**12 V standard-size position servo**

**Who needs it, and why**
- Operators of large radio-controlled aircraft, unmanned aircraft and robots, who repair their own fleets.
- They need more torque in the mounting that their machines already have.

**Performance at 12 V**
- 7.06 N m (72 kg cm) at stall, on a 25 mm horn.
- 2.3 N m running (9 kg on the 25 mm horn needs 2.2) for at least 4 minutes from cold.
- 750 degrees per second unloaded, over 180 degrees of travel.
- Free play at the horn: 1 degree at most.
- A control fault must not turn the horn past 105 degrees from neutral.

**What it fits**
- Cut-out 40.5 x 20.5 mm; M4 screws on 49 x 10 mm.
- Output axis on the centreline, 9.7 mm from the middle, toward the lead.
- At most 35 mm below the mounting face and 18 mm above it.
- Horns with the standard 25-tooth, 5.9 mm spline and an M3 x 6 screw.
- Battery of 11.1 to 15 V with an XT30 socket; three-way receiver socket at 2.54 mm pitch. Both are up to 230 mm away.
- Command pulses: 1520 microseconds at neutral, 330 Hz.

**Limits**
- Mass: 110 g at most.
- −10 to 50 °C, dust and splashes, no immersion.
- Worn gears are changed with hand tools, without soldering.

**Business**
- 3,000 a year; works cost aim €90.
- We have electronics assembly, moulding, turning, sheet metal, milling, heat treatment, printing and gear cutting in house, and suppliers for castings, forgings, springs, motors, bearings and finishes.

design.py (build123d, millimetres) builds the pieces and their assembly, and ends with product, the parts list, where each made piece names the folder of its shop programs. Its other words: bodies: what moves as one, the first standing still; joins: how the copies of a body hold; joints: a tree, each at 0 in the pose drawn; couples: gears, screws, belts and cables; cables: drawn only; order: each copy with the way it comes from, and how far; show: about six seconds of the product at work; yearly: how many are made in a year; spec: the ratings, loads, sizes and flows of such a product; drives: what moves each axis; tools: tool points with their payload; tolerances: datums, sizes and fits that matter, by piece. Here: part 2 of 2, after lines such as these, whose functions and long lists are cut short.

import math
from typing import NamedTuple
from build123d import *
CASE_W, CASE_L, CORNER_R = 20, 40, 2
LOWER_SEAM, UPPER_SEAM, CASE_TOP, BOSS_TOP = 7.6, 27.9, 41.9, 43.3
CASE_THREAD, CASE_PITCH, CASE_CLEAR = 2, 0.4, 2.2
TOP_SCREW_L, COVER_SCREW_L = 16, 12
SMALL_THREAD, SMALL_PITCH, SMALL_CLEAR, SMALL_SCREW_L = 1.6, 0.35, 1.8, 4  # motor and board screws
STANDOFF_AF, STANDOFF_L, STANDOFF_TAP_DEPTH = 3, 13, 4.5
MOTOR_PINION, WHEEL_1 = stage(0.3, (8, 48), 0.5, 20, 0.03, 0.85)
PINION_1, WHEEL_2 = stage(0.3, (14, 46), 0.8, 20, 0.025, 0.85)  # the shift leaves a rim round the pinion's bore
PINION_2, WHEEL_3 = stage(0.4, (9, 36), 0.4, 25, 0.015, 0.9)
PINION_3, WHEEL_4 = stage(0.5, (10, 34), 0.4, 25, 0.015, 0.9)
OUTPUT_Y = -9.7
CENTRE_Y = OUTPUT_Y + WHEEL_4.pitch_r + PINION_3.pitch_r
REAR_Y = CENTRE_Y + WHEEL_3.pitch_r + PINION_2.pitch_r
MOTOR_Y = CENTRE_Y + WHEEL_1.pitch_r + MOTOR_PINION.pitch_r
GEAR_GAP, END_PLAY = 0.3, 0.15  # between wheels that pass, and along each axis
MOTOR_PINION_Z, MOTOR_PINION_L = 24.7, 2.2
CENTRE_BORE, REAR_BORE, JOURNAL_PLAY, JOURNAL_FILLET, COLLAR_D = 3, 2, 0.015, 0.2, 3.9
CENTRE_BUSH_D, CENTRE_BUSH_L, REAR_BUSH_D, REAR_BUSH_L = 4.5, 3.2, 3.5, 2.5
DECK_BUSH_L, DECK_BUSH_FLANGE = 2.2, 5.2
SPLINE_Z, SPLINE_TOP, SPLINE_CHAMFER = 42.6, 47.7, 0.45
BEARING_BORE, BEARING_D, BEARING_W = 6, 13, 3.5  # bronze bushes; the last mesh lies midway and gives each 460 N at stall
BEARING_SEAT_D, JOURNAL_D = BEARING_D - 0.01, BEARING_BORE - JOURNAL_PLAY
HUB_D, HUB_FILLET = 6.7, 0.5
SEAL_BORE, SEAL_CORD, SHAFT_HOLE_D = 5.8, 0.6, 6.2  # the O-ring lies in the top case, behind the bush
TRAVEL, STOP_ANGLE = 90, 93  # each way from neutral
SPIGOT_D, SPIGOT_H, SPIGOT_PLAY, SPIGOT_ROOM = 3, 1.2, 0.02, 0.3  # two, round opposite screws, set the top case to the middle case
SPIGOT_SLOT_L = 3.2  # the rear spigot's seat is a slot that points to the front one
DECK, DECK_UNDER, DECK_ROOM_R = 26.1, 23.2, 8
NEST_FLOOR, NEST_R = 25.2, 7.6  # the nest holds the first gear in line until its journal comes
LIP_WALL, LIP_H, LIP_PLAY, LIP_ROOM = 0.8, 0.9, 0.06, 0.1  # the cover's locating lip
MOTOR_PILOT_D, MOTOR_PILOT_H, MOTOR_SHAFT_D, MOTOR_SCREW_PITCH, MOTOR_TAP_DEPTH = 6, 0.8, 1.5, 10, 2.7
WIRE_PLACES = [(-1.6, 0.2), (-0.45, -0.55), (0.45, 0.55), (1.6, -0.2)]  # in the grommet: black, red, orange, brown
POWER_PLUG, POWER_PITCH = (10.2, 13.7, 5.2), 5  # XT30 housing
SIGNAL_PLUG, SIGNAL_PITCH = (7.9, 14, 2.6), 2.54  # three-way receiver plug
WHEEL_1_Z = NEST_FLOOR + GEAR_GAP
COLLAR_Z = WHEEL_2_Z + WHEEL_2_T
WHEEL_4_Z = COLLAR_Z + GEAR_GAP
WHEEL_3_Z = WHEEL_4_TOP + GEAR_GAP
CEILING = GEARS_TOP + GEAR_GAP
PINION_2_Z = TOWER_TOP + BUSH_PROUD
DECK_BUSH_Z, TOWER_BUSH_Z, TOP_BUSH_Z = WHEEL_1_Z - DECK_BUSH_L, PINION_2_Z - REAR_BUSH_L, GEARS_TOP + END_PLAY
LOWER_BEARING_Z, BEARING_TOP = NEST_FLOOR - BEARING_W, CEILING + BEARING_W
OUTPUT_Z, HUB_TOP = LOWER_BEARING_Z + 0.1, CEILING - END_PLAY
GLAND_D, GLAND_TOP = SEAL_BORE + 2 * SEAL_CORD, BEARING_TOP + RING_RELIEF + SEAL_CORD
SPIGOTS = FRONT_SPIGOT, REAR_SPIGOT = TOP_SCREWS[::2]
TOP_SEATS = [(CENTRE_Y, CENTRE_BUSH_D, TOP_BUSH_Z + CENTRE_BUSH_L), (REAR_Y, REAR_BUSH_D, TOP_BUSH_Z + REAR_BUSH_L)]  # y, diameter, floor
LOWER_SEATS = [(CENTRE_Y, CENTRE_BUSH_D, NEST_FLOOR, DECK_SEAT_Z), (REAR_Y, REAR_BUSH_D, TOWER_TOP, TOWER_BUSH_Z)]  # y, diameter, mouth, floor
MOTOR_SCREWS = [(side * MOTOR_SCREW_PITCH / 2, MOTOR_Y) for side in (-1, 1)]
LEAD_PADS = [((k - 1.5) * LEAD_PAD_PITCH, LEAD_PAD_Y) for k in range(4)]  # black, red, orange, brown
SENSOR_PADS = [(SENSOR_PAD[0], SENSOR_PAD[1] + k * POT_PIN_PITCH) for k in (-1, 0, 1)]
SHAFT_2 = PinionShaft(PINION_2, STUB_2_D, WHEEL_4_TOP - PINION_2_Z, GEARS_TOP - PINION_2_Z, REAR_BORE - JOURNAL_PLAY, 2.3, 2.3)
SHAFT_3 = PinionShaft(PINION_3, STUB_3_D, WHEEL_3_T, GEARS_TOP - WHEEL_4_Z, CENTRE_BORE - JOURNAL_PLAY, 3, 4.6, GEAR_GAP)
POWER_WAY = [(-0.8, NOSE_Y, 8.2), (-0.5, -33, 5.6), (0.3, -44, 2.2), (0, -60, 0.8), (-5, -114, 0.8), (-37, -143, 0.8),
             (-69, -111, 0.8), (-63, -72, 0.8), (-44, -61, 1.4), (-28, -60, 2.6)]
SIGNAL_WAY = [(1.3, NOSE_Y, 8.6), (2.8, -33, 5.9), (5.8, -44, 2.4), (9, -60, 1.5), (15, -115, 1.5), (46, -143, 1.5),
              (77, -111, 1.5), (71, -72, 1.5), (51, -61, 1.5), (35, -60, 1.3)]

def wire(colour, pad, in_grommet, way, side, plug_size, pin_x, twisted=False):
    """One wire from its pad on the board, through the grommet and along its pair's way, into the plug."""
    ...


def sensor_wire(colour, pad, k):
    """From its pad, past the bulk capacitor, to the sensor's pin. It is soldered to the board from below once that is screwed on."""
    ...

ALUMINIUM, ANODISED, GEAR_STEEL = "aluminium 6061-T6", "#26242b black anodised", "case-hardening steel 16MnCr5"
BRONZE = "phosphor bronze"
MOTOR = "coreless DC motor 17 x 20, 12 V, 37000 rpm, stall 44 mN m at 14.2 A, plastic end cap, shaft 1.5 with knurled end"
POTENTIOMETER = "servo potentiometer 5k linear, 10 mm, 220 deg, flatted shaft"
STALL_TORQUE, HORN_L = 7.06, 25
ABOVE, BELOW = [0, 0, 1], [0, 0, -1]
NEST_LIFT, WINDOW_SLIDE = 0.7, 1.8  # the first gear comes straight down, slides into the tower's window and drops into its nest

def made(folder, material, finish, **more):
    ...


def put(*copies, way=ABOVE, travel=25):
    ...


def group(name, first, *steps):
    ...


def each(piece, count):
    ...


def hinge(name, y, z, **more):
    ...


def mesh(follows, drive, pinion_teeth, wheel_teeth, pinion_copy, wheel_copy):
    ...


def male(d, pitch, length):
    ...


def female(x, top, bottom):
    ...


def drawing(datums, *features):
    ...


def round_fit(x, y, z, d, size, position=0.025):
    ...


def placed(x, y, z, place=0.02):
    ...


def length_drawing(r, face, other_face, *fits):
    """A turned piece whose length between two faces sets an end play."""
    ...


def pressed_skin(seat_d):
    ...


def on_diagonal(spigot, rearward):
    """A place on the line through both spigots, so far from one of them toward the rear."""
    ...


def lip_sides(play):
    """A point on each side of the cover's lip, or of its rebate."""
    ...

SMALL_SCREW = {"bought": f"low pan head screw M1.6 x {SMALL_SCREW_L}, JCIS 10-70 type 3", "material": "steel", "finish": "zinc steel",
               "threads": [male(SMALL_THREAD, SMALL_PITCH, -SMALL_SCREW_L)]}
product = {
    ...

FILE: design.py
    "pieces": {
        "Top case": made("top_case", ALUMINIUM, ANODISED),
        "Middle case": made("middle_case", ALUMINIUM, ANODISED),
        "Bottom cover": made("bottom_cover", ALUMINIUM, ANODISED),
        "Output gear": made("output_gear", GEAR_STEEL, "steel"),
        "First wheel": made("first_wheel", GEAR_STEEL, "steel"),
        "First pinion": made("first_pinion", GEAR_STEEL, "steel"),
        "Second wheel": made("second_wheel", GEAR_STEEL, "steel"),
        "Second pinion": made("second_pinion", GEAR_STEEL, "steel"),
        "Third wheel": made("third_wheel", GEAR_STEEL, "steel"),
        "Third pinion": made("third_pinion", GEAR_STEEL, "steel"),
        "Motor pinion": made("motor_pinion", GEAR_STEEL, "steel"),
        "Deck bush": made("deck_bush", BRONZE, "bronze"),
        "Centre bush": made("centre_bush", BRONZE, "bronze"),
        "Rear bush": made("rear_bush", BRONZE, "bronze"),
        "Output bush": made("output_bush", BRONZE, "bronze"),
        "Board": made("board", "FR4", "green"),
        "Insulating sheet": made("insulating_sheet", "PET", "white plastic"),
        "Grommet": made("grommet", "rubber NBR", "black rubber"),
        "Motor": {"bought": MOTOR, "material": "steel", "finish": "nickel", "grams": 20.7,
                  "threads": [female(x, 0, -MOTOR_TAP_DEPTH) for x, _ in MOTOR_SCREWS]},
        "Motor shaft": {"bought": MOTOR, "material": "steel", "finish": "steel", "grams": 0.3},
        "Potentiometer": {"bought": POTENTIOMETER, "material": "PBT-GF30", "finish": "dark green plastic", "grams": 0.9},
        "Potentiometer shaft": {"bought": POTENTIOMETER, "material": "acetal (POM)", "finish": "black plastic", "grams": 0.1},
        "Shaft seal": {"bought": f"O-ring {SEAL_BORE} x {SEAL_CORD} NBR", "material": "rubber NBR", "finish": "black rubber", "grams": 0.01},
        "Top screw": {"bought": f"socket cap screw M2 x {TOP_SCREW_L}, small head, class 12.9", "material": "steel", "finish": "blackened steel",
                      "threads": [male(CASE_THREAD, CASE_PITCH, -TOP_SCREW_L)]},
        "Cover screw": {"bought": f"ISO10642 M2x{COVER_SCREW_L}", "finish": "blackened steel"},
        "Motor screw": SMALL_SCREW,
        "Board screw": SMALL_SCREW,
        "Standoff": {"bought": f"hex standoff M1.6 x {STANDOFF_L}, male-female, {STANDOFF_AF} across flats", "material": "brass C360", "finish": "brass",
                     "threads": [male(SMALL_THREAD, SMALL_PITCH, SMALL_SCREW_L), female(0, -STANDOFF_L, STANDOFF_TAP_DEPTH - STANDOFF_L)]},
        "Power plug": {"bought": "XT30 two-pin power plug, 15 A, 30 A peak", "material": "PA6", "finish": "yellow plastic", "grams": 1},
        "Signal plug": {"bought": "three-way receiver plug, 2.54 pitch", "material": "PA6", "finish": "black plastic", "grams": 0.4},
    },
    "bodies": {
        "frame": ["Middle case-1"],
        # The sensor's shaft turns with the output by its blade
        "output": ["Output gear-1", "Potentiometer shaft-1"],
        "third gear": ["Third wheel-1", "Third pinion-1"],
        "second gear": ["Second wheel-1", "Second pinion-1"],
        "first gear": ["First wheel-1", "First pinion-1"],
        "rotor": ["Motor shaft-1", "Motor pinion-1"],
    },
    "joins": [
        *[[f"{gear} pinion-1", f"{gear} wheel-1", "press"] for gear in ("First", "Second", "Third")],
        ["Motor shaft-1", "Motor pinion-1", "press"],
        *[[copy, "Middle case-1", "press"] for copy in ("Output bush-1", "Deck bush-1", "Rear bush-1")],
        *[[copy, "Top case-1", "press"] for copy in ("Output bush-2", "Centre bush-1", "Rear bush-2")],
        ["Board-1", "Motor-1", "solder"],
        ["Insulating sheet-1", "Bottom cover-1", "glue"],  # self-adhesive
    ],
    "joints": [
        hinge("output", OUTPUT_Y, WHEEL_4_Z, range=[-TRAVEL, TRAVEL]),
        hinge("third gear", CENTRE_Y, WHEEL_3_Z),
        hinge("second gear", REAR_Y, PINION_2_Z),
        hinge("first gear", CENTRE_Y, WHEEL_1_Z),
        hinge("rotor", MOTOR_Y, DECK_UNDER),
    ],
    "couples": [
        mesh("third gear", "output", PINION_3, WHEEL_4, "Third pinion-1", "Output gear-1"),
        mesh("second gear", "third gear", PINION_2, WHEEL_3, "Second pinion-1", "Third wheel-1"),
        mesh("first gear", "second gear", PINION_1, WHEEL_2, "First pinion-1", "Second wheel-1"),
        mesh("rotor", "first gear", MOTOR_PINION, WHEEL_1, "Motor pinion-1", "First wheel-1"),
    ],
    # 44 mN m x 268 gives 7.06 N m at stall down to 60 % efficiency (76 % when greased). 37000 rpm / 268 = 138 rpm before drag;
    # "speed" needs 125 rpm, or 0.08 s for 60 degrees, which leaves 4 mN m at the motor for drag.
    # "rated" is the running load, a short-time rating as on all such servos: 3.6 A and 11 W in the winding, for a little over four minutes from cold.
    # The case sheds 5 W, which is 1.5 N m for good while moving. Holding the payload still takes 3.4 W, as the gears' friction then helps.
    "drives": [{"joint": "output", "by": ["Motor-1", "Motor shaft-1"], "rated": 2.3, "peak": STALL_TORQUE, "speed": 750, "brake": False}],
    # The payload hangs on the host's horn, where it asks 2.2 N m; the tool point is the end of the spline, and "loads" has the horn's pull.
    "tools": [{"on": "Output gear-1", "at": [0, OUTPUT_Y, SPLINE_TOP], "payload_kg": 9}],
    # Supply: 11.1 to 15 V from the host's battery, over the XT30 plug (15 A) and the red and black 20 AWG FEP pair, to the board's shunt.
    # It draws 3.6 A at the running load. Unlimited, a stall would draw 14.2 A at 12 V and 17.8 A at 15 V.
    # Control rail: the supply through 22 ohms, 14 mA, for the gate drivers and the regulator; it keeps the surge of plugging in off the drivers.
    # Logic: 3.3 V, 10 mA, from the board's regulator, so that pulses of 3.3 V and of 5 V are both read.
    # Motor: H-bridge of four 30 V transistors on the board; its two terminals are soldered into the board.
    # Potentiometer: 3.3 V, wiper and ground over three 30 AWG wires to the controller's analogue input.
    # Command: 1520 us at neutral, 330 Hz, over the twisted orange and brown pair to the controller's timer input.
    # Current: the shunt's amplifier feeds the controller's comparator, which ends each pulse of the bridge at the limit (about 11.2 A,
    # set on test to 7.06 N m). The controller also reads the supply's voltage and a thermistor beside the motor's can,
    # works out the winding's heat from these and the current, and cuts the limit back before the winding passes 125 C.
    # Its firmware, which also holds the position and the ends of travel, is not part of this design
    # There is no brake and no stop input: the host stops the servo by cutting the power pair.
    "cables": [
        wire("black", LEAD_PADS[0], WIRE_PLACES[0], POWER_WAY, -1, POWER_PLUG, POWER_PITCH / 2),
        wire("red", LEAD_PADS[1], WIRE_PLACES[1], POWER_WAY, 1, POWER_PLUG, -POWER_PITCH / 2),
        wire("orange", LEAD_PADS[2], WIRE_PLACES[2], SIGNAL_WAY, -1, SIGNAL_PLUG, SIGNAL_PITCH, twisted=True),
        wire("brown", LEAD_PADS[3], WIRE_PLACES[3], SIGNAL_WAY, 1, SIGNAL_PLUG, -SIGNAL_PITCH, twisted=True),
        *[sensor_wire(colour, pad, k) for colour, pad, k in zip(("red", "white", "black"), SENSOR_PADS, (-1, 0, 1))],
    ],
    # The wires are drawn through the grommet wet with silicone and soldered before the board goes in; the plugs go on last.
    # The sensor is set to neutral before the output gear goes on. Teeth, journals and seal take a high-pressure (EP, MoS2) grease.
    # The board is lacquered, both seams close metal to metal on flange sealant, and all screws take thread lock, which also seals them.
    "order": [
        {"put": ["Middle case-1"]},
        put("Deck bush-1", "Rear bush-1"),
        put("Output bush-1"),
        group("motor", ["Motor-1", "Motor shaft-1"], put("Motor pinion-1")),
        put("@motor", way=BELOW, travel=30),
        put(*each("Motor screw", 2)),
        put("Potentiometer-1", "Potentiometer shaft-1", way=BELOW),
        put(*each("Standoff", 2), way=BELOW),
        put("Grommet-1", way=BELOW),
        put("Board-1", way=BELOW),
        put(*each("Board screw", 2), way=BELOW),
        group("first gear", ["First wheel-1"], put("First pinion-1")),
        {"put": ["@first gear"], "path": [[0, 0, NEST_LIFT], [0, -WINDOW_SLIDE, 0], [0, 0, 20]]},
        group("second gear", ["Second wheel-1"], put("Second pinion-1")),
        put("@second gear"),
        put("Output gear-1"),
        group("third gear", ["Third wheel-1"], put("Third pinion-1", way=BELOW)),
        put("@third gear"),
        group("top", ["Top case-1"], put("Centre bush-1", "Rear bush-2", "Shaft seal-1", way=BELOW),
              put("Output bush-2", way=BELOW)),
        put("@top"),
        put(*each("Top screw", 4)),
        group("cover", ["Bottom cover-1"], put("Insulating sheet-1")),
        put("@cover", way=BELOW),
        put(*each("Cover screw", 4), way=BELOW),
        put("Power plug-1", "Signal plug-1"),
    ],
    "show": [
        {"move": {"output": TRAVEL}, "seconds": 1.2},
        {"move": {"output": -TRAVEL}, "seconds": 2},
        {"move": {"output": 0}, "seconds": 1.2},
        {"move": {"output": 60}, "seconds": 0.6},
        {"move": {"output": 0}, "seconds": 0.6},
    ],
    # Both halves of the gearbox are measured from the upper seam and the two spigots.
    # Each length in an axis's stack is held to 0.02, so that the end play is 0.15 +- 0.12 at worst, with no shim.
    "tolerances": {
        "Middle case": drawing(
            [[CASE_W / 2 - 0.5, 0, UPPER_SEAM], *[on_diagonal(spigot, (SPIGOT_D - SPIGOT_PLAY) / 2) for spigot in SPIGOTS]],
            *[round_fit(*on_diagonal(spigot, 0), SPIGOT_D - SPIGOT_PLAY, "js7") for spigot in SPIGOTS],
            round_fit(0, OUTPUT_Y, NEST_FLOOR - 1, BEARING_SEAT_D, "JS6"),
            *[round_fit(0, y, mouth - 1, d, "H7") for y, d, mouth, _ in LOWER_SEATS],
            round_fit(0, MOTOR_Y, DECK_UNDER + 0.5, MOTOR_PILOT_D, "H7", 0.04),
            placed(BEARING_D / 2 - 0.5, OUTPUT_Y, LOWER_BEARING_Z), placed(CENTRE_BUSH_D, CENTRE_Y, NEST_FLOOR), placed(0, REAR_Y, TOWER_BUSH_Z),
            *[placed(x, y, LOWER_SEAM + 0.3, 0.025) for x, y in lip_sides(0)],
        ),
        "Top case": drawing(
            [[CASE_W / 2 - 0.5, 0, UPPER_SEAM], on_diagonal(FRONT_SPIGOT, SPIGOT_D / 2), on_diagonal(REAR_SPIGOT, SPIGOT_SLOT_L / 2)],
            round_fit(*on_diagonal(FRONT_SPIGOT, 0), SPIGOT_D, "H7"),
            round_fit(*on_diagonal(REAR_SPIGOT, (SPIGOT_SLOT_L - SPIGOT_D) / 2), SPIGOT_D, "H7"),
            round_fit(0, OUTPUT_Y, CEILING + 1, BEARING_SEAT_D, "JS6"),
            round_fit(0, OUTPUT_Y, GLAND_TOP - SEAL_CORD / 2, GLAND_D, "H9", 0.03),
            *[round_fit(0, y, CEILING + 1, d, "H7") for y, d, _ in TOP_SEATS],
            placed(BEARING_D / 2 - 0.5, OUTPUT_Y, BEARING_TOP), *[placed(0, y, floor) for y, _, floor in TOP_SEATS],
        ),
        "Bottom cover": drawing([[CASE_W / 2 - 0.3, 0, LOWER_SEAM]], *[placed(x, y, LOWER_SEAM + 0.3, 0.025) for x, y in lip_sides(LIP_PLAY)]),
        "Output gear": length_drawing(HUB_D / 2 - 0.15, NEST_FLOOR - OUTPUT_Z, HUB_TOP - OUTPUT_Z),
        "First pinion": length_drawing(COLLAR_D / 2 - 0.1, 0, COLLAR_Z - WHEEL_1_Z),
        "Second pinion": length_drawing(PINION_2.root_r - 0.1, 0, SHAFT_2.length),
        "Third pinion": length_drawing(COLLAR_D / 2 - 0.1, 0, SHAFT_3.length + SHAFT_3.collar_l),
        "Deck bush": length_drawing(DECK_BUSH_FLANGE / 2 - 0.1, DECK_BUSH_L - GEAR_GAP, DECK_BUSH_L, pressed_skin(CENTRE_BUSH_D)),
        "Centre bush": length_drawing(CENTRE_BUSH_D / 2 - 0.3, 0, CENTRE_BUSH_L, pressed_skin(CENTRE_BUSH_D)),
        "Rear bush": length_drawing(REAR_BUSH_D / 2 - 0.3, 0, REAR_BUSH_L, pressed_skin(REAR_BUSH_D)),
        "Output bush": length_drawing(BEARING_D / 2 - 0.3, 0, BEARING_W, pressed_skin(BEARING_SEAT_D)),
        "Motor pinion": drawing([[MOTOR_PINION.root_r - 0.1, 0, 0]], {"at": [0, 0, MOTOR_PINION_L / 2], "size": [0, 0.035]}),
    },
    "spec": {"grams": 109, "volts": 12, "celsius": [-10, 50], "loads": [
        {"joint": "output", "newton_metres": STALL_TORQUE},
        {"on": "Output gear-1", "newtons": round(1000 * STALL_TORQUE / HORN_L), "way": [1, 0, 0], "at": [0, OUTPUT_Y, (BOSS_TOP + SPLINE_TOP) / 2]},
    ]},
}
